Subject: Humanoid robot on wheels for our warehouses

Hello,

We run parcel warehouses and a small sampling laboratory. Lifting cartons between conveyors and shelves wears our people out, and we can't rebuild the sites for fixed machines. We need a wheeled humanoid robot with two arms, hands and a head with cameras. We would take 100 a year. It can be a premium machine, but tooling has to make sense at that number.

Each arm must handle 15 kg, and both together a carton of 30 kg. Cartons come off conveyors at 700 mm and go onto shelves up to 1.8 m. An empty hand must also pick a dropped item of up to 0.5 kg off the floor. From shoulder to palm we need at least 750 mm. For special jobs we will fit our own grippers, so the wrists need the ISO 9409-1-50-4-M6 flange.

It works indoors, on dry concrete with ramps of up to 3 degrees and sills of up to 5 mm. It must pass an 800 mm doorway and stand no taller than 1.95 m. The base may take up 850 by 550 mm of floor. Our lifts limit the mass to 160 kg.

It should drive at 1.5 m/s, work for six hours on a charge, and recharge without anybody plugging it in.

People work beside it. It needs a stop button within easy reach, and must stop within 1 m from full speed. The arms and body must not drop when power fails, and we must be able to free a trapped person by moving the joints by hand. No cable may hang outside where it can catch on racking.

Please tell us openly where the full load can't be held.

Kind regards,
Head of warehouse engineering

The designer's answer:

**What the jobs ask of the body**

The hard cases are 30 kg held ahead of the body, and an empty hand on the floor. I take the steady carrying point as 480 mm ahead of the hip. One hand's load then asks 15 × 9.81 × 0.48 = 71 N m of the shoulder. The arm itself adds an estimated 15, which makes 86 N m, or 172 N m at the hip for both arms.

**1. A folding leg, not a lifting column**

Standing, the hip is 1,092 mm up and the shoulder 1,448. For the floor, the hip must sink to 543, a stroke of 549 mm. A single-stage column with 200 mm of overlap is 749 long when closed. On a bed plate 66 mm up it ends at 815, far too high. Two stages would just fit, but add a second guide's play and can't move the hip fore and aft. A leg with a 375 mm shank and a 365 mm thigh does both. The thigh's lower half is narrower and folds between the shank plates.

**2. Driven wheels in front, heavy things low**

The 200 mm drive wheels stand 334 mm ahead of the hip, with two sprung castors behind. At 480 mm the carton overhangs the axle by 146 mm and tips with 43 N m. The robot's own weight, its centre an estimated 287 mm behind the axle, holds with about 390. With the carton aboard, castors in front would carry more than half the weight, and meet every sill first on 46 mm wheels. The two batteries lie on a 10 mm steel bed plate.

**3. One hollow joint layout in six sizes**

Nineteen joints share one arrangement: strain-wave reducer at 160:1, frameless motor, spring-applied brake, two encoder rings and drive board. The cable runs through the middle. Loops outside would catch on racking, which the brief forbids.

The shoulder's gear (87 N m) at the hip would stand at twice its rating, so the leg gets size 40 gears. The ankle and knee modules are 131 mm long and leave 1.5 mm at the ankle and 3.5 at the knee before the piece that holds the support bearing. The hip has less room and takes the flat gear, 18 mm shorter, with its nose in a hub on the thigh plate.

**4. Torque, axis by axis (needed; rated / peak, N m)**

- Ankle and knee: about 196 and 190, estimated; 270 / 740. A second bearing opposite each leg drive shares the side load.
- Hip: about 174 with the torso's own share; 206 / 453.
- Waist roll: about 173 with the torso turned square, which the controller forbids under load; 178 / 300.
- Waist yaw: upright axis, so about 172 × sin 3° = 9 on a ramp; 87 / 229.
- Shoulder pitch and roll: 86; 87 / 229.
- Upper-arm turn and elbow: 15 × 9.81 × 0.485 = 71, with the forearm about 86; 87 / 130.
- Forearm turn and both wrist axes: at most 27 with a squeezed 10 kg carton, see below; 28 / 57.
- Neck: only the head; two bought servos, 5 / 10.
- Wheels: 170 kg on 3 degrees needs 87 N; 2 × 10 N m on a 0.1 m radius gives 200 N.

Motor torque times ratio is at least 1.34 times each module's rating, which covers gear losses.

**5. Palms carry, fingers steady**

Hung on four fingers, 15 kg would ask 147 / 4 × 0.029 = 1.07 N m of each, against 0.75 rated. So each palm has a 68 × 36 mm rubber pad on a plinth that stands on the palm plate. Squeezing a 10 kg carton at a friction of 0.8, with twice the force that just holds it, takes about 125 N a side. At 215 mm from the wrist yaw that is 27 N m, barely inside its 28, so the friction must first be tested on your cartons. Heavier ones, up to 30 kg, ride on upturned palms. Each finger has one self-locking worm motor, and two crossed links curl its outer bones.

**6. Structure**

Shank and thigh plates are 12 mm 7075. So are the highly loaded brackets of waist, shoulder and wrist, though thicker or thinner as their place allows. The leg's cheeks, the ankle posts and the arm tubes are 6061. The shoulder fork is the tightest piece: an estimated 200 MPa in a short lift, to be checked with strain gauges.

**7. Power, stopping and freeing**

Two 48 V, 20 Ah packs hold 1,920 Wh, or 320 W over six hours. Two contact plates at the rear take the charge. One stop button sits on the upper back and one on the left of the chest. Each has two contacts, wired in series with the other's into a safety relay. The drives brake first, and 1.5 s later the power drops and the brakes close. A 24 V rescue battery can lift the joint brakes while a release button is held.

**Making 100 a year**

- Leg plates and cheeks, waist and arm brackets: milled. Housings, tubes, shafts: turned. This needs no moulds, but every pocket must be open to a cutter.
- Chest, back and elbow shells, leg caps, and the leg's shells except the shin cover: moulded in PC-ABS. They ask for 0.6 degrees of draft, and 3 degrees where cavity and core shut in an opening.
- Base top covers: thermoformed ABS. Side skirts: ABS sheet, bent hot.
- Smaller and handed covers: sintered PA12, with ASA prints for the arm sleeves, shoulder barrels and front panels.
- Bed, deck, chest cage, neck bracket and finger links: laser cut, and bent where needed.
- Bought: gears, motors, brakes, encoders, wheels, castors, batteries, computers, cameras, scanners, force sensors, finger motors.

**Cables**

A trunk climbs from the base through ankle, knee, hip and waist to a power board in the chest, and branches to arms and head. Each drive board passes supply and bus on. The stop buttons' cores run beside it without a plug, to the back button and from there past the chest cage to the front one. Loose cores with slack take the joints' twist.

**Order of assembly and service**

1. Build and run in each joint module on the bench.
2. Build the base: blocks, ankle posts, wheel motors, castors, electrics, deck; then its covers and wheels.
3. Fit ankle, right shank plate, thigh with hip, then the left shank plate. Its screws are tightened once two stub shafts have set it.
4. Add waist, chest floor, shoulder drives, cage, computer, torso shells and head.
5. Build each arm on the bench from upper arm to hand, and hang it on the shoulder by its fork.
6. Prove the stop circuit and brake release, set the joint zeros and the controller's limits, test under load.

With a side skirt off, a battery slides out between the deck posts.

**Check against the brief**

Release waits for the safety-rated scanners asked for at the end, and for the controller limits named below, which are set before the test under load.

- 15 kg an arm: shoulder and elbow hold it for good up to 480 mm ahead of the hip, with 86 of 87 N m on an estimated arm weight (the arm must be weighed, and the gears must grow if it is heavier), but on an upturned palm it overloads the wrist yaw. **Missed as a continuous load** there, and at full stretch, where the shoulder holds only about 4 kg for good. One hand may lift 15 kg there for 10 s in a minute (about 175 N m of 229).
- 30 kg carton: carried at 480 mm, only 46 mm ahead of the base's front, so setting it down is a short lift. At 670 mm that puts about 266 N m on the waist's output bearings, which allow 258; I limit it to about 640 mm, which still leaves about 257, so the limit must be worked out again with the weighed arms. On upturned palms the wrist yaw sees an estimated 37 N m against 28 rated, so at most two fifths of a cycle. **Missed as a continuous load.** While an arm joint stands still with a load on upturned palms, the controller lets its brake carry it: the wrist yaw's holds 1.6 × 57 = 91 N m.
- 700 mm to 1.8 m: reach met at the carrying point: at 1.8 m the pad is √(480² + 352²) = 595 mm from the shoulder, of 835, and for 700 mm the leg lowers the shoulder. How the palms get under a carton of more than 10 kg on the conveyor, and out again on the shelf, is not shown yet and must be worked out, then tested.
- Floor pick-up: met beside the base. The shoulder sinks to 899 mm; the longest fingertip reaches 1,033. One finger's pad presses with 0.75 / 0.029 = 26 N; grip on a 0.5 kg item to be tested.
- Shoulder to palm: 835 mm to the middle of the pad, of 750 asked, met. Wrist flange: hole pattern met; the disc is the standard's 63 mm across, met, where one as narrow as 62 would fall 1 mm short. The wrist cuff leaves 0.6 mm beside it.
- Height 1,746 mm with the head level (limit 1,950); width 585 at the elbows with the arms down (doorway 800); base 760 × 496 mm (limit 850 × 550): all met.
- Mass: estimated 140 to 145 kg of 160, to be weighed. With a 30 kg carton it is 170 to 175: may it ride your lifts loaded?
- 1.5 m/s: 860 deg/s on 200 mm wheels, met only while they are new. A tread worn by 1 mm gives 1.49, so the drives' speed limit must rise. Stopping at 1.3 m/s² takes 0.87 m, and the relay's 20 ms add 0.03: 0.9 of 1 m, to be tested.
- Ramps: drive force met; stability to be tested. With the torso turned square and loaded, it stands only about 4.5 degrees. The controller keeps a load ahead of the body and lets the base turn instead, which takes about 1.35 m of aisle, as the rear corners swing 671 mm from the middle of the axle; this must be checked on your sites.
- 5 mm sills: to be tested, and taken rolling at 0.3 m/s or more.
- Six hours: to be tested. The 24 V side at its full 10 A would take 240 of the 320 W. The drives' mean draw must be worked out; above the 80 W left, the packs must grow.
- Recharging: contacts fitted; the charging dock is not in the model yet and must be designed, then docking tested.
- Power failure: brakes hold legs, waist and arms, each with about its joint's peak torque or more; the neck has none, and needs one if the head nods in the test. Freeing by hand: to be tested; the fingers lock themselves, and give way only at their slip clutches.
- Stop buttons: the one on the back is within easy reach from behind, but alone would miss somebody in front. So a second, in series with it, sits on the left of the chest, 1,437 mm up. Its head stands 156 mm ahead of the hip, so somebody in front reaches 434 − 156 = 278 mm in over the base: met while no carton is held. At the carrying point it clears cartons up to 2 × (480 − 156) = 648 mm deep; whether somebody in front can reach it past the carton must be tested. A stop pendant can also be plugged in at the rear. Cables: all inside, met, except a plugged-in pendant's lead; near racking a bridging plug must take its place.
- Price: not costed. Nor are the ten moulds for PC-ABS, so whether they make sense at 100 a year is open until they are quoted.

The controller forbids stretched, bowed poses with full load: they would ask more of the hip than its peak of 453 N m. The floor scanners connect by USB and count as navigation only, not as a safety function. People work beside the robot, so safety-rated scanners must stop it through a safety relay of their own, as the stop buttons' would cut the power 1.5 s after anybody came near. **Missed**: the model has neither these scanners nor their relay yet; their field and their place in the base have to be worked out.

design.py (build123d, millimetres) builds the pieces and their assembly, and ends with product, the parts list, where each made piece names the folder of its shop programs. Its other words: bodies: what moves as one, the first standing still; joins: how the copies of a body hold; joints: a tree, each at 0 in the pose drawn; loops: pins that close a linkage; couples: gears, screws, belts and cables; rolls: how it runs on the floor; cables: drawn only; order: each copy with the way it comes from, and how far; show: about six seconds of the product at work; along: threaded on before the wire is fixed; yearly: how many are made in a year; spec: the ratings, loads, sizes and flows of such a product; drives: what moves each axis; tools: tool points with their payload. Part 1 of 5:

FILE: design.py
"""Wheeled humanoid: a two-wheel base, one folding leg, a three-axis waist, two seven-axis arms with hands, and a head."""
import math
from bisect import bisect
from collections import defaultdict, namedtuple
from functools import cache
from itertools import accumulate

from build123d import *


# ---------------------------------------------------------------- modelling helpers
PITCH = {2: 0.4, 2.5: 0.45, 3: 0.5, 4: 0.7, 5: 0.8, 6: 1, 8: 1.25}  # ISO 261 coarse
CLEAR = {2: 2.4, 2.5: 2.9, 3: 3.4, 4: 4.5, 5: 5.5, 6: 6.6, 8: 9}  # ISO 273 medium
HEAD = {2: 3.8, 2.5: 4.5, 3: 5.5, 4: 7, 5: 8.5, 6: 10, 8: 13}  # ISO 4762
KEY = {2: 1.5, 2.5: 2, 3: 2.5, 4: 3, 5: 4, 6: 5, 8: 6}
SINK = {2: 4.5, 2.5: 5.5, 3: 6.5, 4: 8, 5: 9.5, 6: 11, 8: 14.5}  # counterbores
SLIP, TIGHT, BOND, LEAD = 0.04, 0.04, 0.06, 0.5  # play of a pilot, grip of a press fit, glue line (on diameter); lead-in chamfer
PIN_GRIP, PIN_PLAY = 0.02, 0.02  # a dowel's reamed holes: under its size where it is pressed in, over it where it locates
X, Y, Z = Vector(1, 0, 0), Vector(0, 1, 0), Vector(0, 0, 1)
UP, DOWN = (Align.CENTER, Align.CENTER, Align.MIN), (Align.CENTER, Align.CENTER, Align.MAX)
CUT, KEEP = Mode.SUBTRACT, Mode.INTERSECT


def frame(origin=(0, 0, 0), z=Z, x=None):
    """A place at origin whose z axis points along z."""
    z = Vector(z).normalized()
    return Location(Plane(origin, x_dir=x if x is not None else X - z * z.X if abs(z.X) < 0.9 else Y - z * z.Y, z_dir=z))


def way_of(at, local=Z):
    """One of a place's own axes."""
    return (at * Pos(local)).position - at.position


def polar(r, angle):
    return r * math.cos(math.radians(angle)), r * math.sin(math.radians(angle))


def circle_of(diameter, count, start=0.0, z=0.0, way=1):
    """Places on a bolt circle at height z, looking up (1) or down (-1)."""
    return [frame((*polar(diameter / 2, start + 360 * k / count), z), Z * way) for k in range(count)]


def within(at, spots):
    return [at * s for s in spots]


def lifted(spots, height):
    return [s * Pos(0, 0, height) for s in spots]


def outline(points, plane=Plane.XY):
    """A face through points (u, v); a third number is the radius of that corner."""
    face = Face(Wire.make_polygon([Vector(p[0], p[1]) for p in points]))
    for u, v, r in (p for p in points if len(p) > 2 and p[2]):
        face = face.fillet_2d(r, [face.vertices().sort_by_distance((u, v, 0))[0]])
    return plane.location * (face if face.normal_at().Z > 0 else -face)


def half_section(points):
    """The face that a round piece is revolved from, through points (diameter, z)."""
    return outline([(p[0] / 2, *p[1:]) for p in points], Plane.XZ)


def chamfered(points):
    """The same points (diameter, z), with each corner that has a third number cut off by that much."""
    out = []
    for k, p in enumerate(points):
        for q in (points[k - 1], points[(k + 1) % len(points)]) if len(p) > 2 else [None]:
            share = p[2] / math.hypot((q[0] - p[0]) / 2, q[1] - p[1]) if q else 0
            out.append((p[0] + (q[0] - p[0]) * share, p[1] + (q[1] - p[1]) * share) if q else p)
    return out


def ring_section(inner, outer, z0, z1):
    return half_section([(inner, z0), (outer, z0), (outer, z1), (inner, z1)])


def belt(circles, plane=Plane.XY):
    """The face inside a belt that runs anticlockwise round circles (u, v, radius)."""
    normals = []
    for (u0, v0, r0), (u1, v1, r1) in zip(circles, circles[1:] + circles[:1]):
        normals.append(math.degrees(math.atan2(v1 - v0, u1 - u0) - math.acos((r0 - r1) / math.hypot(u1 - u0, v1 - v0))))
    on = lambda c, angle: Vector(c[0], c[1]) + Vector(*polar(c[2], angle))
    edges = []
    for k, c in enumerate(circles):
        a, b = normals[k - 1], normals[k - 1] + (normals[k] - normals[k - 1]) % 360
        if c[2]:
            edges.append(Edge.make_three_point_arc(on(c, a), on(c, (a + b) / 2), on(c, b)))
        edges.append(Edge.make_line(on(c, b), on(circles[(k + 1) % len(circles)], b)))
    return plane.location * Face(Wire(edges))


def rod(diameter, a, b):
    a, b = Vector(a), Vector(b)
    return Solid.make_cylinder(diameter / 2, (b - a).length, Plane(frame(a, b - a)))


def brick(x0, x1, y0, y1, z0, z1):
    return Solid.make_box(abs(x1 - x0), abs(y1 - y0), abs(z1 - z0), Plane((min(x0, x1), min(y0, y1), min(z0, z1))))


def holes(spots, diameter, depth):
    """Plain holes, down from each spot."""
    with Locations(*spots):
        Cylinder(diameter / 2, depth, align=DOWN, mode=CUT)


def bosses(spots, diameter, depth):
    with Locations(*spots):
        Cylinder(diameter / 2, depth, align=DOWN)


def tapped(spots, size, depth):
    """Blind threads: the tap drill goes three pitches further, and ends in its point."""
    core, floor = size - PITCH[size], depth + 3 * PITCH[size]
    tool = Solid.revolve(half_section([(0, 0), (size, 0), (size, -depth), (core, -depth), (core, -floor), (0, -floor - 0.3 * core)]), 360, Axis.Z)
    add([tool.moved(s) for s in spots], mode=CUT)


def dowel_holes(spots, d, depth, over=-PIN_GRIP):
    """Blind holes, reamed so much over a dowel's size: the drill goes a little further, and ends in its point."""
    core, floor = d - 0.2, depth + 0.5
    tool = Solid.revolve(half_section([(0, 0), (d + over, 0), (d + over, -depth), (core, -depth), (core, -floor), (0, -floor - 0.3 * core)]), 360, Axis.Z)
    add([tool.moved(s) for s in spots], mode=CUT)


def counterbored(spots, size, depth, sink):
    holes(spots, CLEAR[size], depth)
    holes(spots, SINK[size], sink)


def threads_at(spots, size, depth, pitch=None):
    """The tapped holes of a bought unit, as the product lists them."""
    return [{"male": False, "d": size, "pitch": pitch or PITCH[size], "from": tuple(s.position), "to": tuple((s * Pos(0, 0, -depth)).position)} for s in spots]


# ---------------------------------------------------------------- sculpted bodies and shells
WALL, SEAM, DRAFT = 2.2, 0.3, 0.6  # covers; the gap between two of them; degrees on moulded ones
SHUT_OFF = 3  # degrees to the pull on the edges of moulded openings, where cavity and core meet
LEAN, SHUT_LEAN = math.tan(math.radians(DRAFT)), math.tan(math.radians(SHUT_OFF))
STANDING = Plane((0, 0, 0), x_dir=Z, z_dir=Y)  # rows along z: (z, x0, x1, y0, y1, n)


def section(x, y0, y1, z0, z1, n):
    """The outline across X at x. n: 2 an ellipse, 3 full, 6 nearly square."""
    power = lambda v: math.copysign(abs(v) ** (2 / n), v)
    fine = [Vector(0, power(math.cos(t)), power(math.sin(t))) for t in (0.6 + k * math.pi / 400 for k in range(801))]
    run = [0, *accumulate((b - a).length for a, b in zip(fine, fine[1:]))]
    spots = [(max(bisect(run, s := run[-1] * k / 28) - 1, 0), s) for k in range(28)]
    sized = lambda v: Vector(0, v.Y * (y1 - y0) / 2, v.Z * (z1 - z0) / 2)
    points = [Vector(x, (y0 + y1) / 2, (z0 + z1) / 2) + sized(fine[i] + (fine[i + 1] - fine[i]) * ((s - run[i]) / (run[i + 1] - run[i]))) for i, s in spots]
    way = sized((fine[1] - fine[-2]).normalized() * (run[-1] / 28))
    return Wire([Edge.make_spline(points[:15], [way, -way], parameters=list(range(15)), scale=False),
                 Edge.make_spline(points[14:] + points[:1], [-way, way], parameters=list(range(15)), scale=False)])


def domed(row, depth):
    """Rows that close a body's end over depth."""
    x, y0, y1, z0, z1, n = row
    y, z = (y0 + y1) / 2, (z0 + z1) / 2
    return [(x - depth * (1 - math.sqrt(1 - f * f)), y + (y0 - y) * f, y + (y1 - y) * f, z + (z0 - z) * f, z + (z1 - z) * f, n) for f in (1, 0.99, 0.97, 0.93, 0.87, 0.8, 0.7, 0.6, 0.5, 0.4, 0.3, 0.2, 0.12)]


def even(rows, count):
    """Rows at even steps, on curves that pass through the given ones and never overshoot them."""
    steps = [math.hypot(b[0] - a[0], max(abs(v - u) for u, v in zip(a[1:5], b[1:5]))) for a, b in zip(rows, rows[1:])]
    rates = [[(v - u) / h for u, v in zip(a, b)] for a, b, h in zip(rows, rows[1:], steps)]
    slopes = [rates[0], *([2 * p * q / (p + q) if p * q > 0 else 0 for p, q in zip(a, b)] for a, b in zip(rates, rates[1:])), rates[-1]]
    out = []
    for i in range(count):
        s, k = i * sum(steps) / (count - 1), 0
        while k < len(steps) - 1 and s > steps[k]:
            s, k = s - steps[k], k + 1
        t, h = s / steps[k], steps[k]
        out.append([(1 + 2 * t) * (1 - t) ** 2 * a + t * (1 - t) ** 2 * h * p + t * t * (3 - 2 * t) * b + t * t * (t - 1) * h * q for a, b, p, q in zip(rows[k], rows[k + 1], slopes[k], slopes[k + 1])])
    return out


def body(rows, wall=0.0, dome=0.0, at=Plane.XY, count=20):
    """A smooth solid along X through rows (x, y0, y1, z0, z1, n); dome rounds its far end off over that depth.
    With wall: the room inside, which runs past an open end."""
    if wall:
        near = [(rows[max(k - 1, 0)], rows[min(k + 1, len(rows) - 1)]) for k in range(len(rows))]
        first, *rest, last = [(r[0], *(r[i] + wall * math.hypot(1, (b[i] - a[i]) / (b[0] - a[0])) * (1 if i % 2 else -1) for i in range(1, 5)), r[5]) for r, (a, b) in zip(rows, near)]
        rows = [(first[0] - 0.5, *first[1:]), *rest, (last[0] + (-wall if dome else 0.5), *last[1:])]
    if dome:
        rows = rows[:-1] + domed(rows[-1], dome - wall)
    return Solid.make_loft([at.location * section(*r) for r in even(rows, count)])


def barrel_body(rows, about, wall=0.0, at=Plane.XY, count=14):
    """A solid along X through rounded oblongs (x, y0, y1, z0, z1, corner radius); at the first row it ends in a barrel about Y or Z.
    With wall: the room inside, which runs past the last row."""
    way = math.copysign(1, rows[-1][0] - rows[0][0])
    rows = [(x + way * 0.5 * bool(wall) * (x == rows[-1][0]), y0 + wall, y1 - wall, z0 + wall, z1 - wall, r - wall) for x, y0, y1, z0, z1, r in rows]
    x, y0, y1, z0, z1, r = rows[0]
    half = outline([(y0, 0), (y1, 0), (y1, z1, r), (y0, z1, r)] if about == Y else [(0, z1), (0, z0), (y1, z0, r), (y1, z1, r)], Plane.YZ.offset(x))
    barrel = Solid.revolve(half, 180, Axis((x, 0, 0), (-about if about == Y else about) * way))
    return at.location * barrel.fuse(Solid.make_loft([(Plane.YZ.offset(row[0]).location * oblong(*row[1:])).outer_wire() for row in even(rows, count)]))


def prism(face, way):
    return Solid.extrude(face, Vector(way))


def across(face, y0, y1):
    """A side view, drawn in (x, z), drawn out from y0 to y1."""
    return prism(Pos(0, y0, 0) * Plane.XZ.location * face, (0, y1 - y0, 0))


def along(face, x0, x1):
    """An end view, drawn in (y, z), drawn out from x0 to x1."""
    return prism(Pos(x0, 0, 0) * Plane.YZ.location * face, (x1 - x0, 0, 0))


def upright(face, z0, z1):
    return prism(Pos(0, 0, z0) * face, (0, 0, z1 - z0))


def disc(diameter, u=0.0, v=0.0):
    return Face(Wire.make_circle(diameter / 2, Plane((u, v, 0))))


def oblong(u0, u1, v0, v1, r=0):
    return outline([(u0, v0, r), (u1, v0, r), (u1, v1, r), (u0, v1, r)])


def blended(faces, radius, near):
    """Faces joined into one, with the inside corners nearest to the given points rounded."""
    face = faces[0].fuse(*faces[1:]).clean().faces()[0]
    return face.fillet_2d(radius, [face.vertices().sort_by_distance((*p, 0))[0] for p in near])


def eased(solid, radius, way):
    """The solid with the rim of its furthest face along way rounded."""
    return solid.fillet(radius, solid.faces().sort_by(Axis((0, 0, 0), way))[-1].edges())


def merged(a, b, radius, mode=Mode.ADD):
    """Solid a with b added or taken off, and the line where their faces meet rounded."""
    solid = (a.cut(b) if mode == CUT else a.fuse(b)).solid()
    return solid.fillet(radius, [e for e in solid.edges() if all(s.shell().distance_to(e @ 0.5) < 0.001 for s in (b, a))])


def waisted(r0, r1, length, flank, inset=0.0):
    """Side view of a leg link: two round ends, length apart, between hollow flanks."""
    r0, r1, flank = r0 - inset, r1 - inset, flank + inset
    v = ((r0 + flank) ** 2 - (r1 + flank) ** 2 + length ** 2) / (2 * length)
    centre, top = Vector(math.sqrt((r0 + flank) ** 2 - v * v), v), Vector(0, length)
    a, b, c = centre.normalized() * r0, centre - X * flank, top + (centre - top).normalized() * r1
    flip, arc = lambda p: Vector(-p.X, p.Y), Edge.make_three_point_arc
    return Face(Wire([arc(a, b, c), arc(c, top + Y * r1, flip(c)), arc(flip(c), flip(b), flip(a)), arc(flip(a), -Y * r0, a)]))


def posts(seats, diameter, under, over=70):
    """Columns round screws, from under their heads' seats out through the wall; they are taken off a shell's room."""
    return [rod(diameter, (s * Pos(0, 0, -under)).position, (s * Pos(0, 0, over)).position) for s in seats]


def screw_ways(seats, size, under, over=70):
    """Clearance under each seat and room for the head above it."""
    holes(seats, size + 0.5, under + 0.5)
    holes(lifted(seats, over), 2 * size + 0.8, over)


def pin(at, diameter, start, end):
    """A core pin or boss along z of at: it has this diameter at start, and widens by the draft toward end."""
    return at * Solid.make_cone(diameter / 2, diameter / 2 + abs(end - start) * LEAN, abs(end - start), Plane(frame((0, 0, start), Z * (end - start))))


def wells(seats, head, under, over=70):
    """Moulded columns, hollow down to the screws' seats; they are taken off a shell's room."""
    return [pin(s, head + 3, -under, over) for s in seats]


def well_ways(seats, size, head, under, over=70):
    holes(seats, size + 0.5, under + 0.5)
    add([pin(s, head, 0, over) for s in seats], mode=CUT)


def tapered(face, z0, z1, plane=Plane.XY):
    """The face, drawn out from z0 to z1 of the plane, and narrowing by the draft."""
    return plane.location * Solid.extrude_taper(Pos(0, 0, z0) * (face if z1 > z0 else -face), (0, 0, z1 - z0), DRAFT)


def wedge(x0, x1, y0, y1, z0, z1):
    """A brick that narrows by the draft from x0 to x1."""
    return tapered(oblong(y0, y1, z0, z1), x0, x1, Plane.YZ)


def pilots(spots, size, depth):
    """Holes in which screws for plastics cut their thread."""
    holes(spots, round(0.78 * size, 1), depth)


def radial(r, angles, at=Location()):
    """Places at radius r round the z axis of at, looking outward."""
    return [at * frame((*polar(r, a), 0), (*polar(1, a), 0), Z) for a in angles]


# ---------------------------------------------------------------- standard parts
BEARINGS = {"6803": (17, 26, 5), "6804": (20, 32, 7), "6805": (25, 37, 7), "6806": (30, 42, 7)}  # ISO 15: bore, outside, width
BUTTON = {2.5: (4.7, 1.4, 1.5), 3: (5.7, 1.65, 2), 4: (7.6, 2.2, 2.5), 8: (14, 4.4, 5)}  # ISO 7380: head, its height, key


@cache
def make_cap_screw(d, length):
    with BuildPart() as part:
        revolve(half_section([(0, d), (HEAD[d], d), (HEAD[d], 0), (d, 0), (d, -length), (0, -length)]), Axis.Z)
        with BuildSketch(Plane.XY.offset(d)):
            RegularPolygon(KEY[d] / 2, 6, major_radius=False)
        extrude(amount=-0.55 * d, mode=CUT)
    return part.part


@cache
def make_button_screw(d, length):
    head, high, key = BUTTON[d]
    with BuildPart() as part:
        revolve(half_section([(0, high), (0.55 * head, high), (head, 0.25 * high), (head, 0), (d, 0), (d, -length), (0, -length)]), Axis.Z)
        with BuildSketch(Plane.XY.offset(high)):
            RegularPolygon(key / 2, 6, major_radius=False)
        extrude(amount=-0.7 * high, mode=CUT)
    return part.part


@cache
def make_tapping_screw(d, length):
    head, high = 1.9 * d, 0.83 * d
    with BuildPart() as part:
        revolve(half_section([(0, high), (0.65 * head, high), (head, 0.55 * high), (head, 0), (d, 0), (d, 0.8 * d - length), (0.2 * d, -length), (0, -length)]), Axis.Z)
        with BuildSketch(Plane.XY.offset(high)):
            Rectangle(d, 0.25 * d)
            Rectangle(0.25 * d, d)
        extrude(amount=-0.5 * high, mode=CUT)
    return part.part


@cache
def make_dowel(d, length):
    with BuildPart() as part:
        revolve(half_section(chamfered([(0, 0), (d, 0, d / 10), (d, length, d / 10), (0, length)])), Axis.Z)
    return part.part


@cache
def make_diamond_pin(d, length):
    """Its upper half is relieved along x, and bears on two lands only."""
    rhombus = outline([(0.4 * d, 0), (0, 0.8 * d), (-0.4 * d, 0), (0, -0.8 * d)])
    with BuildPart() as part:
        add(make_dowel(d, length))
        add(upright(disc(2 * d) - rhombus, length / 2, length), mode=CUT)
    return part.part


def raceway(number, play):
    """The inner ring's outside with its ball track, or what runs on it with some play."""
    bore, outside, width = BEARINGS[number]
    land = bore + 0.32 * (outside - bore) + 2 * play
    return [(land, width / 2 - 1.5 + play), (land - 1.2, width / 2 - 0.9 + play), (land - 1.2, width / 2 + 0.9 - play), (land, width / 2 + 1.5 - play)]


@cache
def make_inner_ring(number):
    bore, _, width = BEARINGS[number]
    track = raceway(number, 0)
    with BuildPart() as part:
        revolve(half_section([(bore, 0), (track[0][0], 0), *track, (track[0][0], width), (bore, width)]), Axis.Z)
    return part.part


@cache
def make_outer_ring(number):
    """With the balls and shields."""
    bore, outside, width = BEARINGS[number]
    balls, race = raceway(number, 0.03), outside - 0.32 * (outside - bore)
    with BuildPart() as part:
        revolve(half_section([(race, 0), (outside, 0), (outside, width), (race, width), (race, width - 0.3), (balls[0][0], width - 0.3), *balls[::-1], (balls[0][0], 0.3), (race, 0.3)]), Axis.Z)
    return part.part


# ---------------------------------------------------------------- joint modules
# The output face is at z = 0 and looks along +z; depths are measured back from it. From the front: strain-wave reducer with its crossed-roller
# bearing, bearing plate with lip seal, housing with stator, rotor on two ball bearings, brake, two encoder rings, drive board, cover.
class Module(namedtuple("Module", "size nose output cup out_circle out_screw dowel circle screw screws body reducer stator gap stack bearing seal "
                                  "tube brake board board_circle board_screw cover ratio rated peak gear_peak tilt motor grams like gear_rated", defaults=[None, None])):
    name = property(lambda m: f"{m.size}L" if m.like and m.like.size == m.size else str(m.size))
    own_shaft = property(lambda m: not m.like or m.stack != m.like.stack)
    pilot = property(lambda m: max(m.stator, m.cup - 1))  # the reducer's recess for the bearing plate
    flange = property(lambda m: m.reducer - 9)  # the face under the mounting screws' heads
    mount = property(lambda m: m.reducer + 8)  # the face that lies on the link
    seat = property(lambda m: BEARINGS[m.bearing][0])
    race = property(lambda m: BEARINGS[m.bearing][1])
    width = property(lambda m: BEARINGS[m.bearing][2])
    front = property(lambda m: m.reducer + 3.5)  # front bearing
    coil = property(lambda m: m.reducer + 7)  # stator
    rear = property(lambda m: m.coil + m.stack + 1)  # rear bearing
    back = property(lambda m: m.rear + m.width + 2.5)  # back of the housing
    deck = property(lambda m: m.back + m.brake + 4.5)  # drive board
    length = property(lambda m: m.deck + 1.6 + m.cover)
    out_holes = property(lambda m: circle_of(m.out_circle, 6))
    dowel_hole = property(lambda m: circle_of(m.out_circle, 1, 30))
    mount_holes = property(lambda m: circle_of(m.circle, m.screws, 180 / m.screws))
    tie_holes = property(lambda m: circle_of(m.circle, 2))
    board_holes = property(lambda m: circle_of(m.board_circle, 3, 90, way=-1))
    brake_holes = property(lambda m: circle_of(m.board_circle, 3, 0, way=-1))
    brake_lead = property(lambda m: polar(m.board_circle / 2 - 1, 60))
    disc = property(lambda m: min(m.board_circle - 8, 2 * m.lead_way - 8))  # of the brake
    end = property(lambda m: m.back + m.brake)  # back of the brake
    flats = property(lambda m: m.seat - 2.2)  # across the two flats on the rotor shaft, which drive the brake's disc
    output_track = property(lambda m: m.tube + 8)  # diameters on which the two sensors read
    motor_track = property(lambda m: m.tube + 20)
    window = property(lambda m: 14 if m.size > 100 else m.size // 9)  # half the width of the cover's window
    lead_way = property(lambda m: (m.like or m).stator / 2 - 4)  # the motor's leads pass the housing's back here, on -y


# The gears: hip, flat unit of size 40 (126 x 52, 3.6 kg); shoulder and waist yaw, high-torque hat type 25; wrist, flat unit of size 20 (70 x 30, 0.65 kg). Ankle and knee, waist roll,
# and upper arm and elbow have the high-torque cup sets 40 (135 x 53), 32 (110 x 44) and 25 (85 x 37), with the output bearing ahead of the cup. cup: the flexspline; tilt: the N m that the
# output bearing allows; rated, peak: where the drive limits its current; motor: its rated and peak N m, 1.35 and 1.5 times what the joint asks or more.
# grams: the reducer's ring, output and wave generator, the stator, the magnets, the brake.
LEG = Module(size=126, nose=108, output=96, cup=101, out_circle=76, out_screw=8, dowel=6, circle=117, screw=5, screws=8, body=106, reducer=52, stator=100, gap=62, stack=19, bearing="6806",
             seal=37, tube=24, brake=10, board=102, board_circle=88, board_screw=3, cover=8.4, ratio=160, rated=206, peak=453, gear_peak=453, tilt=450, motor=(1.75, 4.3),
             grams=(1000, 2210, 390, 480, 200, 390))
HEAVY = LEG._replace(size=135, circle=126, screws=12, body=116, reducer=70, stator=110, gap=78, rated=270, peak=740, gear_rated=382, gear_peak=841, motor=(2.75, 7),
                     grams=(1350, 2700, 390, 480, 370, 390), like=LEG)  # ankle and knee; it shares the hip's rotor shaft, seals, brake and all behind that
LARGE = Module(size=110, nose=92, output=82, cup=64, out_circle=62, out_screw=6, dowel=5, circle=101, screw=4, screws=8, body=88, reducer=33, stator=76, gap=46, stack=22, bearing="6805",
               seal=32, tube=19, brake=10, board=84, board_circle=70, board_screw=3, cover=8.4, ratio=160, rated=87, peak=229, gear_peak=229, tilt=258, motor=(0.75, 2.2),
               grams=(560, 640, 110, 330, 110, 260))
LONG = LARGE._replace(cup=83, reducer=62, stack=30, rated=178, peak=300, gear_peak=484, motor=(1.5, 3.6), grams=(950, 1250, 300, 480, 160, 260), like=LARGE)  # it shares seals, brake and all behind that
MEDIUM = Module(size=85, nose=68, output=60, cup=62, out_circle=46, out_screw=5, dowel=4, circle=77, screw=4, screws=6, body=66, reducer=52, stator=60, gap=37, stack=25, bearing="6804",
                seal=26, tube=15, brake=10, board=63, board_circle=55, board_screw=3, cover=8.4, ratio=160, rated=87, peak=130, gear_peak=229, tilt=156, motor=(0.75, 1.9),
                grams=(430, 630, 140, 230, 80, 150))
SMALL = Module(size=70, nose=56, output=48, cup=51, out_circle=37, out_screw=4, dowel=3, circle=63, screw=3, screws=6, body=55, reducer=30, stator=50, gap=31, stack=18, bearing="6803",
               seal=23, tube=12, brake=9, board=52, board_circle=45, board_screw=2.5, cover=7.4, ratio=160, rated=28, peak=57, gear_peak=64, tilt=91, motor=(0.38, 0.9),
               grams=(270, 285, 95, 110, 35, 90))
MODULES = (LEG, HEAVY, LARGE, LONG, MEDIUM, SMALL)
PILOT, BOARD, BOSS = 1.5, 1.6, 3.5  # depth of a link's recess on an output; boards; the cover's screw bosses
SENSOR_HIGH, READ_GAP, TRACK = 0.9, 0.5, 3  # the angle sensors under the board, the air between them and the encoder rings, and the width of a ring's scale
SCALE_FACE = SENSOR_HIGH + READ_GAP  # from the board to the rings


@cache
def make_reducer_ring(m):
    """Circular spline and outer race of the output bearing."""
    floor = 13 - m.reducer + math.copysign(0.1, m.cup - m.output)
    with BuildPart() as part:
        revolve(half_section([(m.output + 0.1, -3), (m.nose, -3), (m.nose, -m.flange), (m.size, -m.flange), (m.size, -m.reducer), (m.pilot, -m.reducer), (m.pilot, 2.5 - m.reducer),
                              (m.cup + 0.1, 2.5 - m.reducer), (m.cup + 0.1, floor), (m.output + 0.1, floor)]), Axis.Z)
        holes(lifted(m.mount_holes, -m.flange), CLEAR[m.screw], 9)
        holes(lifted(m.tie_holes, -m.flange), CLEAR[3], 9)
    return part.part


@cache
def make_reducer_output(m):
    """Output flange with the flexspline's cup."""
    with BuildPart() as part:
        revolve(half_section(chamfered([(m.tube + 5, 0), (m.output - SLIP, 0, LEAD), (m.output - SLIP, 13 - m.reducer), (m.cup, 13 - m.reducer), (m.cup, 3 - m.reducer), (m.cup - 2, 3 - m.reducer, 0.3),
                                        (m.cup - 2, 12 - m.reducer), (m.tube + 1, 12 - m.reducer), (m.tube + 1, -6), (m.tube + 5, -6)])), Axis.Z)
        holes(m.out_holes, m.out_screw, 1.5 * m.out_screw + 3)
        holes(m.dowel_hole, m.dowel, m.dowel + 1)
    return part.part


@cache
def make_wave_generator(m):
    with BuildPart() as part:
        revolve(ring_section(m.seat - 1, m.cup - 2.1, 3 - m.reducer, 10 - m.reducer), Axis.Z)
    return part.part


def plate_profile(m):
    """The front bearing is bonded in: it takes the wave generator's thrust, which is more than the wave spring's preload."""
    face, hub, seat = -m.reducer, m.gap - 1.5, m.race + BOND / 2
    return chamfered([(m.seat + 2, face + 2), (m.pilot - SLIP, face + 2, LEAD), (m.pilot - SLIP, face), (m.size, face), (m.size, face - 3), (m.stator - SLIP, face - 3),
                      (m.stator - SLIP, face - 5.5, LEAD), (hub, face - 5.5), (hub, -m.front - m.width), (seat, -m.front - m.width, LEAD), (seat, -m.front),
                      (m.seal, -m.front, 0.3), (m.seal, face + 1), (m.seat + 2, face + 1)])


@cache
def make_bearing_plate(m):
    with BuildPart() as part:
        revolve(half_section(plate_profile(m)), Axis.Z)
        holes(lifted(m.mount_holes, -m.reducer), CLEAR[m.screw], 3)
        holes(lifted(m.tie_holes, -m.reducer), CLEAR[3], 3)
    return part.part


def housing_profile(m):
    face = -m.reducer - 3
    return chamfered([(m.stator, face, LEAD), (m.size, face), (m.size, -m.mount), (m.body - 2 * SLIP, -m.mount), (m.body - 2 * SLIP, -m.mount - 8), (m.body - 0.6, -m.mount - 9),
                      (m.body - 0.6, -m.back, LEAD), (m.seat + 4, -m.back), (m.seat + 4, 1.5 - m.back), (m.race, 1.5 - m.back), (m.race, -m.rear, LEAD),
                      (m.stator - 2, -m.rear), (m.stator - 2, 1 - m.rear), (m.stator, 1 - m.rear)])


@cache
def make_housing(m):
    with BuildPart() as part:
        revolve(half_section(housing_profile(m)), Axis.Z)
        holes(lifted(m.mount_holes, -m.reducer - 3), CLEAR[m.screw], 5)
        holes(lifted(m.tie_holes, -m.reducer - 3), 3, 5)  # M3
        holes(lifted(m.brake_holes, m.back), m.board_screw, m.back - m.rear)  # tapped through
        holes([frame((0, -m.lead_way, -m.back), -Z)], 4.5, m.back - m.rear)
    return part.part


def shaft_profile(m):
    bore, end, cam, collar = m.tube + 1, -m.end - 1, m.seat - 1 + TIGHT, m.seat + 2.5
    seat, between = m.seat + 0.01, -m.front - m.width
    return chamfered([(bore, 10 - m.reducer), (cam, 10 - m.reducer, 0.3), (cam, 3 - m.reducer), (seat, 3 - m.reducer, 0.2), (seat, between), (collar, between), (collar, between - 0.5),
                      (m.seat + 6, between - 0.5), (m.seat + 6, between - 2), (collar - BOND, between - 2), (collar - BOND, -m.rear, 0.2), (seat, -m.rear),
                      (seat, -m.back - 2, 0.2), (cam, -m.back - 2), (cam, end, 0.3), (bore, end)])


@cache
def make_rotor_shaft(m):
    with BuildPart() as part:
        revolve(half_section(shaft_profile(m)), Axis.Z)
        add([brick(s * m.flats / 2, s * m.seat, -m.seat, m.seat, -m.back - 2, -m.deck) for s in (1, -1)], mode=CUT)
    return part.part


def tube_profile(m):
    """The output's encoder ring is pressed on its end, up to a shoulder."""
    end, collar, stop, seat = SCALE_FACE - m.deck, m.tube + 5 - SLIP, -m.end - 1.5, m.tube - 0.6 + TIGHT
    return chamfered([(m.tube + 1.5, -1), (collar, -1), (collar, -6, 0.3), (m.tube, -6), (m.tube, stop), (seat, stop), (seat, end, 0.15), (m.tube - 2.5, end, 0.3), (m.tube - 2.5, -5)])


@cache
def make_output_tube(m):
    """Guards the cable, and brings the output's angle back to the board."""
    with BuildPart() as part:
        revolve(half_section(tube_profile(m)), Axis.Z)
    return part.part


@cache
def make_stator(m):
    """Laminations with the potted end turns."""
    end = m.coil + m.stack
    with BuildPart() as part:
        revolve(half_section([(m.gap, -m.coil), (m.stator - 4, -m.coil), (m.stator - 4, -m.coil - 3), (m.stator - BOND, -m.coil - 3), (m.stator - BOND, -end), (m.gap, -end)]), Axis.Z)
    return part.part


@cache
def make_magnet_ring(m):
    with BuildPart() as part:
        revolve(ring_section(m.seat + 2.5, m.gap - 1, -m.front - m.width - 2, 1.5 - m.rear), Axis.Z)
    return part.part


@cache
def make_lip_seal(m):
    with BuildPart() as part:
        revolve(half_section([(m.seal, 1), (m.seal, -3), (m.seat + 1, -3), (m.seat, -1), (m.seat, 0), (m.seat + 1.5, 0), (m.seat + 2, -1.8), (m.seal - 2, -1.8), (m.seal - 2, 1)]), Axis.Z)
    return part.part


@cache
def make_tube_seal(m):
    """Sits on the output tube and wipes the rotor's end, so that no grease creeps between them to the brake. Drawn squeezed; 2.5 thick when free."""
    bore = round(0.97 * m.tube, 1)  # the tube stretches it
    with BuildPart() as part:
        revolve(half_section([(bore, 12 - m.reducer), (m.tube + 3, 12 - m.reducer), (m.seat - 1.5, 10 - m.reducer), (bore, 10 - m.reducer)]), Axis.Z)
    return part.part


@cache
def make_wave_spring(m):
    """Drawn flat, at its working height; 2 mm when free."""
    with BuildPart() as part:
        revolve(ring_section(m.race - 4, m.race - 0.4, 0, 1), Axis.Z)
    return part.part


@cache
def make_brake_body(m):
    """Magnet, springs, armature and counter plate. Its spigot enters the housing, and three screws of its own hold it there; the board and the cover are screwed to it."""
    end, spigot = -m.end, m.seat + 4 - SLIP
    with BuildPart() as part:
        revolve(half_section(chamfered([(m.seat + 1, 1.2 - m.back), (spigot, 1.2 - m.back, 0.3), (spigot, -m.back), (m.board, -m.back), (m.board, end), (m.seat + 5, end), (m.seat + 5, end + 1.5),
                                        (m.disc + 1, end + 1.5), (m.disc + 1, end + 3.7), (m.seat + 5, end + 3.7), (m.seat + 5, -m.back - 1.5), (m.seat + 1, -m.back - 1.5)])), Axis.Z)
        counterbored(lifted(m.brake_holes, m.end), m.board_screw, m.brake, m.board_screw)
        holes(lifted(m.board_holes, m.end), m.board_screw, m.brake)
        add(brick(-2.5, 2.5, 2.3 - m.lead_way, -m.board, end, -m.back), mode=CUT)  # way for the motor's leads
    return part.part


@cache
def make_brake_disc(m):
    """Its hub slides onto the shaft's two flats."""
    end, bore = -m.end, m.seat - 1 + TIGHT + SLIP
    with BuildPart() as part:
        revolve(half_section([(0, -m.back - 2), (m.seat + 4, -m.back - 2), (m.seat + 4, end + 3.6), (m.disc, end + 3.6), (m.disc, end + 1.6), (0, end + 1.6)]), Axis.Z)
        add(upright(disc(bore) & oblong(-m.flats / 2 - SLIP, m.flats / 2 + SLIP, -bore, bore), end, -m.back), mode=CUT)
    return part.part


@cache
def make_motor_encoder_ring(m):
    """Pressed onto the shaft's end, against the brake's hub. The skirt of its steel carrier screens it from the output's scale."""
    top, face, bore, rim, skirt = 1.6 - m.end, SCALE_FACE - m.deck, m.seat - 1 + TIGHT / 2, m.motor_track + TRACK, m.motor_track - TRACK - 3
    with BuildPart() as part:
        revolve(half_section([(bore, top), (m.seat + 4, top), (m.seat + 4, -m.end - 0.4), (rim, -m.end - 0.4), (rim, face), (skirt, face), (skirt, -m.end - 1), (bore, -m.end - 1)]), Axis.Z)
    return part.part


@cache
def make_output_encoder_ring(m):
    with BuildPart() as part:
        revolve(ring_section(m.tube - 0.6, m.output_track + TRACK, SCALE_FACE - m.deck, -m.end - 1.5), Axis.Z)
    return part.part


@cache
def make_board_carrier(m):
    """Sets the gap between the encoder rings and their sensors; its inner wall keeps the leads off the rings."""
    guard, web = m.motor_track + TRACK + 1.2, oblong(m.motor_track / 2 + 2.6, m.board_circle / 2, -1, 1)
    with BuildPart() as part:
        revolve(ring_section(m.board - 4, m.board, -m.end, -m.deck), Axis.Z)
        revolve(ring_section(guard, guard + 2, -m.end, -m.end - 3), Axis.Z)
        add([upright(Rot(0, 0, a) * web, -m.end - 3, -m.end) for a in (90, 210, 330)])
        bosses(lifted(m.board_holes, m.deck), min(m.board - m.board_circle - 0.6, 13), 4.5)
        holes(lifted(m.board_holes, m.deck), CLEAR[m.board_screw], 4.5)
    return part.part


@cache
def make_drive_board(m):
    """Its parts stand on +z, but for the two angle sensors, which face the encoder rings."""
    with BuildPart() as part:
        with BuildSketch():
            Circle(m.board / 2)
            Circle(m.tube / 2 + 1, mode=CUT)
            with PolarLocations(m.board_circle / 2, 3, start_angle=270):
                Circle((m.board_screw + 0.2) / 2, mode=CUT)
        extrude(amount=BOARD)
    return part.part


@cache
def make_module_cover(m):
    top, end = -m.deck - BOARD, -m.length
    with BuildPart() as part:
        revolve(half_section([(m.board - 2.4, top), (m.board, top), (m.board, end + 1), (m.board - 2, end), (m.tube + 4, end), (m.tube + 4, end + 1.2), (m.board - 2.4, end + 1.2)]), Axis.Z)
        bosses(lifted(m.board_holes, m.length), SINK[m.board_screw] + 2, m.cover)
        counterbored(lifted(m.board_holes, m.length), m.board_screw, m.cover, m.cover - BOSS)
        add(rod(m.board, (0, 0, 0), (0, 0, end)), mode=KEEP)
        add([brick(s * (m.tube / 2 + 8), s * m.board, -m.window, m.window, end, top) for s in (1, -1)], mode=CUT)  # for the plugs that come in and go on
        add([brick(-m.tube / 2 - 6.3, -m.tube / 2 - 3.5, y - 0.7, y + 0.7, end, top) for y in (0.62 * m.window, -0.62 * m.window)], mode=CUT)  # for the tie that keeps the twist off the plug
    return part.part


SHANK, THIGH, WAIST, CHEST, SHOULDER_Y, NECK = 375, 365, 143, 356, 220, 548  # WAIST, CHEST (shoulder line) and NECK (pitch axis) count from the hip
UPPER_ARM, FOREARM, WRIST, GRIP = 365, 255, 100, 130  # 850 from the shoulder to the grip
ANKLE_X, ANKLE_Z = -26, 353
ANKLE_ANGLE, KNEE_ANGLE, HEAD_TURN, ELBOW_ANGLE, FOREARM_ROLL, WRIST_LIFT = 1, 2, 13, 97.5, 10, 8.5


def lead_in(at, diameter):
    """Chamfers the mouth of a bore."""
    with Locations(at):
        Cone(diameter / 2 - 0.2, diameter / 2 + LEAD, LEAD + 0.2, align=DOWN, mode=CUT)


def ring_seat(m, at, thick, blind=False):
    """H7 bore and tapped holes for a module whose output face is at; the ring lies behind its flange."""
    face = at * Pos(0, 0, -m.mount)
    holes([face], m.body, thick)
    lead_in(face, m.body)
    if blind:
        tapped(within(face, m.mount_holes), m.screw, thick - 4)
    else:
        holes(within(face, m.mount_holes), m.screw, thick)  # tapped through


def output_seat(m, at, thick, way, sink=0):
    """H7 recess, screw holes, dowel hole and cable way for the output whose face is at."""
    holes([at], m.output, PILOT)
    lead_in(at * frame((0, 0, -PILOT), -Z), m.output)
    holes(within(at, lifted(m.out_holes, thick)), CLEAR[m.out_screw], thick)
    if sink:
        holes(within(at, lifted(m.out_holes, thick)), SINK[m.out_screw], sink)
    holes(within(at, lifted(m.dowel_hole, thick)), m.dowel + PIN_PLAY, thick)
    holes([at * Pos(0, 0, thick)], way, thick)


def stem(ring, reach, width, foot, radius=7.5):
    """End view of a ring that stands on a stem, reach above the face that its foot sits on."""
    corners = [(s * width / 2, z) for s in (1, -1) for z in (foot, reach - math.sqrt(ring ** 2 - width ** 2) / 2)]
    return blended([disc(ring, 0, reach), oblong(-width / 2, width / 2, 1, reach), oblong(-width / 2 - radius - 0.5, width / 2 + radius + 0.5, 1, foot)], radius, corners)


def root_fillets(u, half, radius):
    """Where a bar, half wide to each side, runs into a plate whose face is at u."""
    return blended([oblong(u - 2 * radius, u + 1, -half, half), oblong(u, u + 1, -half - radius - 0.3, half + radius + 0.3)], radius, [(u, half), (u, -half)])


def slot(u0, v0, u1, v1, width):
    return belt([(u0, v0, width / 2), (u1, v1, width / 2)])


def edge_screws(y, z, spread, way):
    return [frame((x, y, z), Z * way) for x in (-spread, spread)]


# ---------------------------------------------------------------- leg, inside
# Each leg joint has its module in a drive cheek, with the output on the right side plate, and a ball bearing in an idle cheek on the left.
PLATE, SHANK_IN, THIGH_IN = 12, 75, 58  # side plates; half the room between them
CHEEK, IDLE, CHEEK_R, CHEEK_FLAT, CHEEK_BOLTS, IDLE_GAP, END_GAP = 16, 14, 63.5, 64, 36, 5, 0.5  # END_GAP: the stub's shoulder stays clear of its bearing
HIP_STEP, HIP_HUB, HIP_GROOVE = 16, 128, 7.5  # the right thigh plate's hub stands out into its cover, and takes the gear's nose; the depth of the trunk's way in it
HEAVY_R, KNEE_PINS = 68, 25  # the ring of the ankle's and the knee's drive cheek, and the dowels in the knee's
KNEE_WAY = 33  # where the trunk passes the thigh's bridge
FOOT_PIN, PIN_DEPTH, CHEEK_PINS = 6, 8, 12  # the dowels that line up the two bearings of a joint
SHANK_SHAPE, THIGH_SHAPE = (86, 71, SHANK, 775), (72, 75, THIGH, 650)  # end radii, length, flank radius of the covers
STUB, STUB_FLANGE, STUB_CIRCLE, LEG_BEARING = 32, 52, 42, "6806"
SPACERS, SPACER_D, SHANK_SCREWS = [(-32, 112), (32, 112), (32, 262)], 20, [(-35, 193), (35, 193)]
BRIDGE_X, BRIDGE_FLOOR, BRIDGE_TOP = 45, HEAVY_R + 14, 140
BRIDGE_BOLTS, BRIDGE_PINS = [(x, z) for x in (-32, 0, 32) for z in (99, 130) if x or z < 100], [(-32, 113), (32, 113)]
CAP_SCREWS = {"ankle": -69, "knee": 60, "hip": -60}  # above each axis
THIGH_SCREWS, FLARE_SCREWS, FLARE_SINK = [(-43, 121), (43, 121)], [(s * x, z) for s in (1, -1) for x, z in ((46, 280), (42, 290))], 3  # the cover's, from outside and from inside
HIP_SEAT = Pos(0, THIGH, HIP_STEP + PILOT)
CHEEK_RIM = [frame((*polar(CHEEK_R, a), -CHEEK / 2), (*polar(1, a), 0), Z) for a in (45, 90, 135, 180)]


def leg_joint(inner, window):
    """The output face of a leg module between plates that stand inner to each side."""
    return frame((0, -inner - PILOT, 0), -Y, window)


def cheek_y(m, inner, hub=0):
    """The middle planes of the drive cheek and of the idle cheek."""
    return m.mount + CHEEK / 2 - inner - hub - PILOT, inner - IDLE_GAP - IDLE / 2


def cheek_outline(r, flat):
    return belt([(0, 0, r), (-46, 1 - flat, 1), (46, 1 - flat, 1)])


def foot_spots(spread, low, thick):
    """Two places in the foot of a plate that lies under z = 0, with its foot at y = low."""
    return [frame((x, low, -thick / 2), -Y) for x in (-spread, spread)]


@cache
def make_drive_cheek():
    """The module's flange lies on z = 0; the foot is on -y."""
    with BuildPart() as part:
        extrude(cheek_outline(CHEEK_R, CHEEK_FLAT), CHEEK, dir=-Z)
        ring_seat(LEG, Pos(0, 0, LEG.mount), CHEEK)
        tapped(foot_spots(CHEEK_BOLTS, -CHEEK_FLAT, CHEEK), 8, 14)
        dowel_holes(foot_spots(CHEEK_PINS, -CHEEK_FLAT, CHEEK), FOOT_PIN, PIN_DEPTH)
        tapped(CHEEK_RIM, 3, 7)
    return part.part


def heavy_ring(cover_screw):
    """The seat of the ankle's or the knee's module; the cover's column stands in a notch of the rim."""
    ring_seat(HEAVY, Pos(0, 0, HEAVY.mount), CHEEK)
    add(cover_screw * along(oblong(-9, 9, 0, 12, 3.5), -CHEEK, CHEEK), mode=CUT)
    holes([cover_screw], 3, CHEEK_R - HEAVY.body / 2 + 0.5)  # M3


@cache
def make_knee_cheek():
    with BuildPart() as part:
        extrude(cheek_outline(HEAVY_R, HEAVY_R), CHEEK, dir=-Z)
        heavy_ring(CHEEK_RIM[3])
        tapped(foot_spots(CHEEK_BOLTS, -HEAVY_R, CHEEK), 8, 14)
        dowel_holes(foot_spots(KNEE_PINS, -HEAVY_R, CHEEK), FOOT_PIN, PIN_DEPTH)
    return part.part


def bearing_seat(at):
    bore, outside, width = BEARINGS[LEG_BEARING]
    holes([at], outside, width)
    holes([at], outside - 4, IDLE)
    lead_in(at, outside)


@cache
def make_idle_cheek():
    with BuildPart() as part:
        extrude(cheek_outline(CHEEK_R, CHEEK_FLAT), IDLE, dir=-Z)
        bearing_seat(Location())
        tapped(foot_spots(CHEEK_BOLTS, -CHEEK_FLAT, IDLE), 8, 14)
        dowel_holes(foot_spots(CHEEK_PINS, -CHEEK_FLAT, IDLE), FOOT_PIN, PIN_DEPTH)
        tapped([Pos(0, 0, (CHEEK - IDLE) / 2) * s for s in CHEEK_RIM], 3, 7)
    return part.part


def stub_profile():
    """It slides into its bearing with retaining compound: no anvil gets behind the inner ring for a press fit."""
    bore, _, width = BEARINGS[LEG_BEARING]
    shoulder, end = END_GAP - PLATE - IDLE_GAP, -PLATE - IDLE_GAP - width
    return chamfered([(22, 4, 1), (STUB_FLANGE, 4, LEAD), (STUB_FLANGE, 0), (STUB - SLIP, 0), (STUB - SLIP, shoulder, 0.2), (bore - BOND / 2, shoulder), (bore - BOND / 2, end, LEAD), (22, end, LEAD)])


@cache
def make_stub_shaft():
    with BuildPart() as part:
        revolve(half_section(stub_profile()), Axis.Z)
        holes(circle_of(STUB_CIRCLE, 3, 0, 4), CLEAR[4], 4)
    return part.part


def stub_seat(at, depth):
    holes([at], STUB, depth)
    lead_in(at, STUB)
    holes(within(at, circle_of(STUB_CIRCLE, 3)), 4, depth)  # M4


@cache
def make_shank_plate():
    """Lies from z = 0 (its inside) to PLATE. Each hub takes an output on the right of the leg, or a stub shaft on the left."""
    with BuildPart() as part:
        extrude(waisted(*SHANK_SHAPE, 3), PLATE, dir=Z)
        for z in (0, SHANK):
            output_seat(LEG, Pos(0, z, PILOT), PLATE - PILOT, STUB)
            stub_seat(Pos(0, z, PLATE), PLATE - PILOT)
        add(upright(outline([(-18, 56, 11), (18, 56, 11), (18, SHANK - 56, 11), (-18, SHANK - 56, 11)]), 4, PLATE), mode=CUT)
        spacer_holes = {(s * x, z) for x, z in SPACERS for s in (1, -1)}
        holes([Pos(x, z, PLATE) for x, z in spacer_holes], CLEAR[6], PLATE)
        holes([Pos(x, z, PLATE) for x, z in SHANK_SCREWS], CLEAR[3], PLATE)
        holes([Pos(0, CAP_SCREWS["ankle"], PLATE), Pos(0, SHANK + CAP_SCREWS["knee"], PLATE)], 4, PLATE)  # M4
    return part.part

@cache
def make_thigh_plate(side):
    """The left plate runs on to the knee, and holds its support bearing."""
    with BuildPart() as part:
        extrude(waisted(*THIGH_SHAPE, 3), PLATE, dir=Z)
        if side < 0:
            add(brick(-90, 90, -90, BRIDGE_FLOOR, 0, PLATE), mode=CUT)
            top, column = PLATE + HIP_STEP, THIGH + CAP_SCREWS["hip"]
            bosses([Pos(0, THIGH, top)], HIP_HUB, HIP_STEP)
            holes([Pos(0, THIGH, HIP_STEP)], LEG.nose + 1, HIP_STEP)
            output_seat(LEG, HIP_SEAT, PLATE - PILOT, STUB)
            add([upright(slot(*ends, 18.6), top - HIP_GROOVE, top) for ends in ((0, THIGH, 0, THIGH - 35), (0, THIGH - 35, 15, THIGH - 70))], mode=CUT)
            add(upright(slot(0, column - 0.9, 0, column - 9, 10.6), PLATE, top), mode=CUT)  # for the cover's column
        else:
            stub_seat(Pos(0, THIGH, PLATE), PLATE)
            bearing_seat(Pos(0, 0, PLATE))
        add(upright(oblong(-22, 22, 150, 295, 11), 0, PLATE), mode=CUT)
        counterbored([Pos(x, z, PLATE) for x, z in BRIDGE_BOLTS], 6, PLATE, 6.5)
        holes([Pos(x, z, PLATE) for x, z in BRIDGE_PINS], FOOT_PIN + PIN_PLAY, PLATE)
        holes([Pos(x, z, PLATE) for x, z in THIGH_SCREWS], 3, PLATE)  # M3
        counterbored([frame((x, z, 0), -Z) for x, z in FLARE_SCREWS], 3, PLATE, FLARE_SINK)
        holes([Pos(0, THIGH + CAP_SCREWS["hip"], PLATE)], 4, PLATE)  # M4
    return part.part


def bridge_bolts(spread=CHEEK_BOLTS):
    return edge_screws(cheek_y(HEAVY, SHANK_IN)[0], BRIDGE_FLOOR, spread, 1)


def bridge_sides(points):
    return [frame((x, s * THIGH_IN, z), Y * s) for x, z in points for s in (1, -1)]


@cache
def make_thigh_bridge():
    """Joins the knee's drive cheek to the thigh plates."""
    inner = THIGH_IN - 12
    with BuildPart() as part:
        add(along(outline([(-THIGH_IN, HEAVY_R), (THIGH_IN, HEAVY_R), (THIGH_IN, BRIDGE_TOP), (inner, BRIDGE_TOP), (inner, BRIDGE_FLOOR, 11), (-inner, BRIDGE_FLOOR, 11),
                           (-inner, BRIDGE_TOP), (-THIGH_IN, BRIDGE_TOP)]), -BRIDGE_X, BRIDGE_X))
        holes(bridge_sides(BRIDGE_BOLTS), 6, 12)  # M6
        holes(bridge_sides(BRIDGE_PINS), FOOT_PIN - PIN_GRIP, 12)
        holes(bridge_bolts(), CLEAR[8], 14)
        holes(bridge_bolts(KNEE_PINS), FOOT_PIN + PIN_PLAY, 14)
        holes([Pos(0, KNEE_WAY, BRIDGE_FLOOR + 11)], 24, 25)
    return part.part


def spacer_profile(diameter, length):
    return chamfered([(0, 0), (diameter, 0, LEAD), (diameter, length, LEAD), (0, length)])


@cache
def make_shank_spacer():
    with BuildPart() as part:
        revolve(half_section(spacer_profile(SPACER_D, 2 * SHANK_IN)), Axis.Z)
        tapped([Pos(0, 0, 2 * SHANK_IN), frame((0, 0, 0), -Z)], 6, 15)
        tapped(radial(SPACER_D / 2, [0], Pos(0, 0, SHANK_IN)), 4, 10)
    return part.part


# ---------------------------------------------------------------- waist and chest frame (z counts from the hip)
YAW_Z, FLOOR, PITCH_Y, CAGE_X, CAGE_Y, CAGE_TOP = 298.5, 12, 140, 56, 70, 418
POST_R, POST_FLAT = 56, 58  # a shoulder post's ring, and its axis above the chest's floor
ROLL_X, WAIST_CHEEK_R, WAIST_ROOT = 60, 43, 8  # the waist roll's output face, the cheek on it, and the fillets at the root of its bracket's stem
ROLL_FACE, YAW_FACE = frame((ROLL_X, 0, WAIST), X, -Z), Pos(0, 0, YAW_Z)
WAIST_CHEEK_FACE, FLOOR_TOP = frame((ROLL_X, 0, WAIST), X, Y), CHEST - POST_FLAT
CHEST_CHEEK_Y = PITCH_Y - LARGE.mount - CHEEK / 2
CAGE_SCREWS = [frame((s * CAGE_X, y, FLOOR_TOP - FLOOR / 2), X * s) for s in (1, -1) for y in (-55, 55)]
SHELL_SCREWS = [frame((s * CAGE_X, y, FLOOR_TOP - FLOOR / 2), X * s) for s in (1, -1) for y in (-78, 78)]


def waist_bolts(idle, spread=CHEEK_BOLTS):
    return edge_screws(cheek_y(LEG, THIGH_IN, HIP_STEP)[idle], CHEEK_FLAT + 10, spread, 1)


@cache
def make_waist_bracket():
    """The torso's pitching moment bends its stem, whose root is rounded on all four sides."""
    foot, face = CHEEK_FLAT + 10, ROLL_X - LONG.mount
    under_stem, *pins = waist_bolts(False, CHEEK_PINS) + waist_bolts(True, CHEEK_PINS)
    end_view = blended([disc(112, 0, WAIST), oblong(-35, 35, foot - 1, WAIST), oblong(-45, 45, foot - 2, foot)], 7.2, [(s * 35, z) for s in (1, -1) for z in (foot, WAIST - 43)])
    root = Pos(face - CHEEK / 2, 0) * Rot(0, 0, -90) * root_fillets(-foot, CHEEK / 2, WAIST_ROOT)
    with BuildPart() as part:
        add(upright(oblong(-45, 45, -50, THIGH_IN - IDLE_GAP, 4), CHEEK_FLAT, foot))
        add(along(end_view, face - CHEEK, face))
        add(across(root, -45, 45) & along(end_view, -45, 45))
        ring_seat(LONG, ROLL_FACE, CHEEK)
        counterbored(lifted(waist_bolts(False), WAIST_ROOT), 8, 10 + WAIST_ROOT, 5.5 + WAIST_ROOT)
        holes(waist_bolts(True), CLEAR[8], 10)
        holes(pins, FOOT_PIN + PIN_PLAY, 10)
        dowel_holes([under_stem * frame((0, 0, -10), -Z)], FOOT_PIN, PIN_DEPTH + 2, PIN_PLAY)
    return part.part


@cache
def make_waist_cheek():
    """From the roll output up to the yaw module's ring; two ribs, and a ledge in the corner, take the torso's pitching moment."""
    top, inner, outer, r = YAW_Z - LARGE.mount, ROLL_X - PILOT, ROLL_X + 10, WAIST_CHEEK_R
    with BuildPart() as part:
        add(along(belt([(0, WAIST, r), (r, top, 0), (-r, top, 0)]), inner, outer))
        add(upright(blended([disc(112) & oblong(-50.5, inner, -60, 60), oblong(0, outer, -r, r)], 11, [(36, r), (36, -r)]), top - 14, top))
        add(brick(LARGE.body / 2 + 2.5, inner, -r, r, top - 26, top - 14))
        add([along(oblong(s * 32, s * r, WAIST + 16, top), outer, outer + 16) for s in (1, -1)])
        output_seat(LONG, WAIST_CHEEK_FACE, 10, 24, 3)
        add(along(slot(0, WAIST, 0, WAIST + 68, 16), inner, outer), mode=CUT)  # the cable's way
        ring_seat(LARGE, YAW_FACE, 14, blind=True)
    return part.part


POST_FOOT, POST_TOE = 12, 50  # thickness of a shoulder post's foot, and how far it reaches inward from the module's flange
POST_FEET = [frame((x, -POST_FLAT, z), -Y) for x in (-CHEEK_BOLTS, CHEEK_BOLTS) for z in (-CHEEK / 2, 8 - POST_TOE)]
POST_PINS = [frame((x, -POST_FLAT, -POST_TOE / 2), -Y) for x in (-CHEEK_BOLTS, CHEEK_BOLTS)]


def shoulder_post_place(side):
    return frame((0, side * (PITCH_Y - LARGE.mount), CHEST), Y * side, X * -side)


def chest_bolts(spots=POST_FEET):
    return [s for side in (-1, 1) for s in within(shoulder_post_place(side), lifted(spots, FLOOR))]


@cache
def make_shoulder_post():
    """A drive cheek on a deep foot, whose two rows of screws take the outstretched arm's moment."""
    with BuildPart() as part:
        extrude(cheek_outline(POST_R, POST_FLAT), CHEEK, dir=-Z)
        add(brick(-46, 46, -POST_FLAT, POST_FOOT - POST_FLAT, -POST_TOE, -CHEEK))
        ring_seat(LARGE, Pos(0, 0, LARGE.mount), CHEEK, blind=True)
        tapped(POST_FEET[::2], 8, 14)
        holes(POST_FEET[1::2], 8, POST_FOOT)  # M8
        holes(POST_PINS, FOOT_PIN - PIN_GRIP, POST_FOOT)
    return part.part


@cache
def make_chest_floor():
    """Between the posts' feet it rises over the nose of the waist yaw's gear."""
    hub = PITCH_Y - LARGE.mount - POST_TOE - 0.5
    with BuildPart() as part:
        add(upright(oblong(-CAGE_X, CAGE_X, -CHEST_CHEEK_Y - CHEEK / 2, CHEST_CHEEK_Y + CHEEK / 2, 6), FLOOR_TOP - FLOOR, FLOOR_TOP))
        add(brick(-CAGE_X, CAGE_X, -hub, hub, FLOOR_TOP, YAW_Z + FLOOR - PILOT))
        holes([YAW_FACE * Pos(0, 0, -PILOT)], LARGE.nose + 1, FLOOR)
        output_seat(LARGE, YAW_FACE, FLOOR - PILOT, 22)
        holes(chest_bolts(), CLEAR[8], FLOOR)
        holes(chest_bolts(POST_PINS), FOOT_PIN + PIN_PLAY, FLOOR)
        tapped(CAGE_SCREWS + SHELL_SCREWS, 4, 10)
    return part.part


# ---------------------------------------------------------------- arm, inside (drawn for the right arm, whose outside is -y)
FOOT, TURN_Z, TWIST_X, TUBE_TOP, TUBE_END, TUBE_FLANGE = 10, -208, 180, -74, -300, 12  # turn and twist: output faces in upper arm and forearm
SHOULDER_REACH, WRIST_REACH, ELBOW_REACH = SHOULDER_Y - PITCH_Y, FOREARM - TWIST_X, UPPER_ARM + TUBE_END
TUBE_D, UPPER_WAIST, LOWER_WAIST = 85, 72, 66
TOOL_X, TOOL_D, TOOL_CIRCLE, TOOL_PILOT = 62, 63, 50, 31.5  # ISO 9409-1-50-4-M6
FORK_FACE, TURN_FACE = frame((48, 0, 0), X, -Y), frame((0, 0, TURN_Z), -Z)
ELBOW_Y, WRIST_Z, FLANGE_Y = 57, 35, 43  # from the arm's axis to the output faces of elbow, wrist yaw and wrist pitch
HAND_Y = 12  # the hand stands toward its palm's side, so that its pad stands over the wrist
ELBOW_FACE, TWIST_FACE = frame((0, -ELBOW_Y, 0), -Y, Z), frame((TWIST_X, 0, 0), X, Z)
WRIST_FACE, FLANGE_FACE = Pos(0, 0, WRIST_Z), frame((0, -FLANGE_Y, 0), -Y, -Z)
TUBE_BOLTS, FORK_BOLTS = circle_of(MEDIUM.circle, 6), [s for k, s in enumerate(circle_of(MEDIUM.circle, 8)) if k % 4]
ELBOW_BOLTS, ELBOW_STEM, WRIST_STEM = circle_of(MEDIUM.circle, 6, 30, 8), 14, 10
TWIST_SEAT = Rot(0, 0, 30)  # the wrist bracket's stem stands between two rows of its screws
FORK_FLOOR, FORK_FILLET, CABLE_SLOT = 14, 5.2, 7
FORK_RAMP, FORK_RAMP_R = (-48, -20), 20  # where the ledge beside the gear's nose begins to taper and where it runs out; the fillet there
FORK_RELIEF, FORK_RELIEF_R, FORK_SLOPE = 95, 3, (-62, -37)  # the fork's relief for the gear's nose, and its corner; where the slope of its back begins and ends
DISC_CIRCLE, ELBOW_COVER_CIRCLE, WRIST_CAP_CIRCLE = 75, 68, 59
FORK_SCREWS = [frame((-41, y, -68), -X) for y in (-10, 10)]
SLEEVE_SCREWS = radial(42.5, (60, 120), Pos(0, 0, TUBE_TOP - 6))
RING_SCREWS = radial(42.5, (-20, 90, 200), Pos(0, 0, TURN_Z - 7.5))
ELBOW_SHELL_SCREWS = [(x, 43) for x in (-22, 22)]
FOREARM_SCREWS = radial(36, (240, 300), TWIST_FACE * Pos(0, 0, -SMALL.mount - 6))
WRIST_SHELL_SCREWS = [(-36, y) for y in (-22, 22)]
TOP_SCREWS = [(x, 0) for x in (-25, 72)]
LINK_HALF, LINK_GROOVE, LINK_WAY, LINK_DROP = 27, 2, 15, (62, 71)  # the wrist link's plate; its cable grooves: depth, degrees to each side, and where they go through
BARREL_ANGLES = (90, 210, 330)
TOOL_FACE = frame((TOOL_X, HAND_Y, 0), X, Z)
TOOL_HOLES = within(TOOL_FACE, circle_of(TOOL_CIRCLE, 4, 45))
TOOL_DOWEL = frame((TOOL_X, HAND_Y + TOOL_CIRCLE / 2, 0), X)


def ring_on_stem(out, reach):
    """In a bracket that stands on z = 0: the place of the module in its ring, with the plug's window toward the foot."""
    return frame((out, 0, reach), X, -Z)


COLLAR_SCREWS, BARREL_SCREWS = radial(47, (90, 270), Pos(0, 0, 5)), [frame((0, s * 54, SHOULDER_REACH), Y * s) for s in (1, -1)]
SHOULDER_RING, ELBOW_RING, WRIST_RING = ring_on_stem(FORK_FACE.position.X, SHOULDER_REACH), ring_on_stem(ELBOW_Y, ELBOW_REACH), ring_on_stem(WRIST_Z, WRIST_REACH)
ELBOW_STUDS = [frame((ELBOW_Y - MEDIUM.mount, y, ELBOW_REACH - z), X) for y, z in ELBOW_SHELL_SCREWS]


@cache
def make_shoulder_bracket():
    with BuildPart() as part:
        add(rod(94, (0, 0, -PILOT), (0, 0, FOOT)))
        add(along(stem(112, SHOULDER_REACH, 56, FOOT, 7.2) & oblong(-54, 54, 0, 200), -7, 7))
        output_seat(LARGE, Location(), FOOT, 16)
        add(along(disc(20, 0, FOOT + 10.5), -7, 7), mode=CUT)
        holes([Pos(0, 0, FOOT + 10)], 16, 10)
        ring_seat(LARGE, SHOULDER_RING, 14)
        tapped(COLLAR_SCREWS, 3, 7)
        holes(BARREL_SCREWS, 3, 11)  # M3
    return part.part
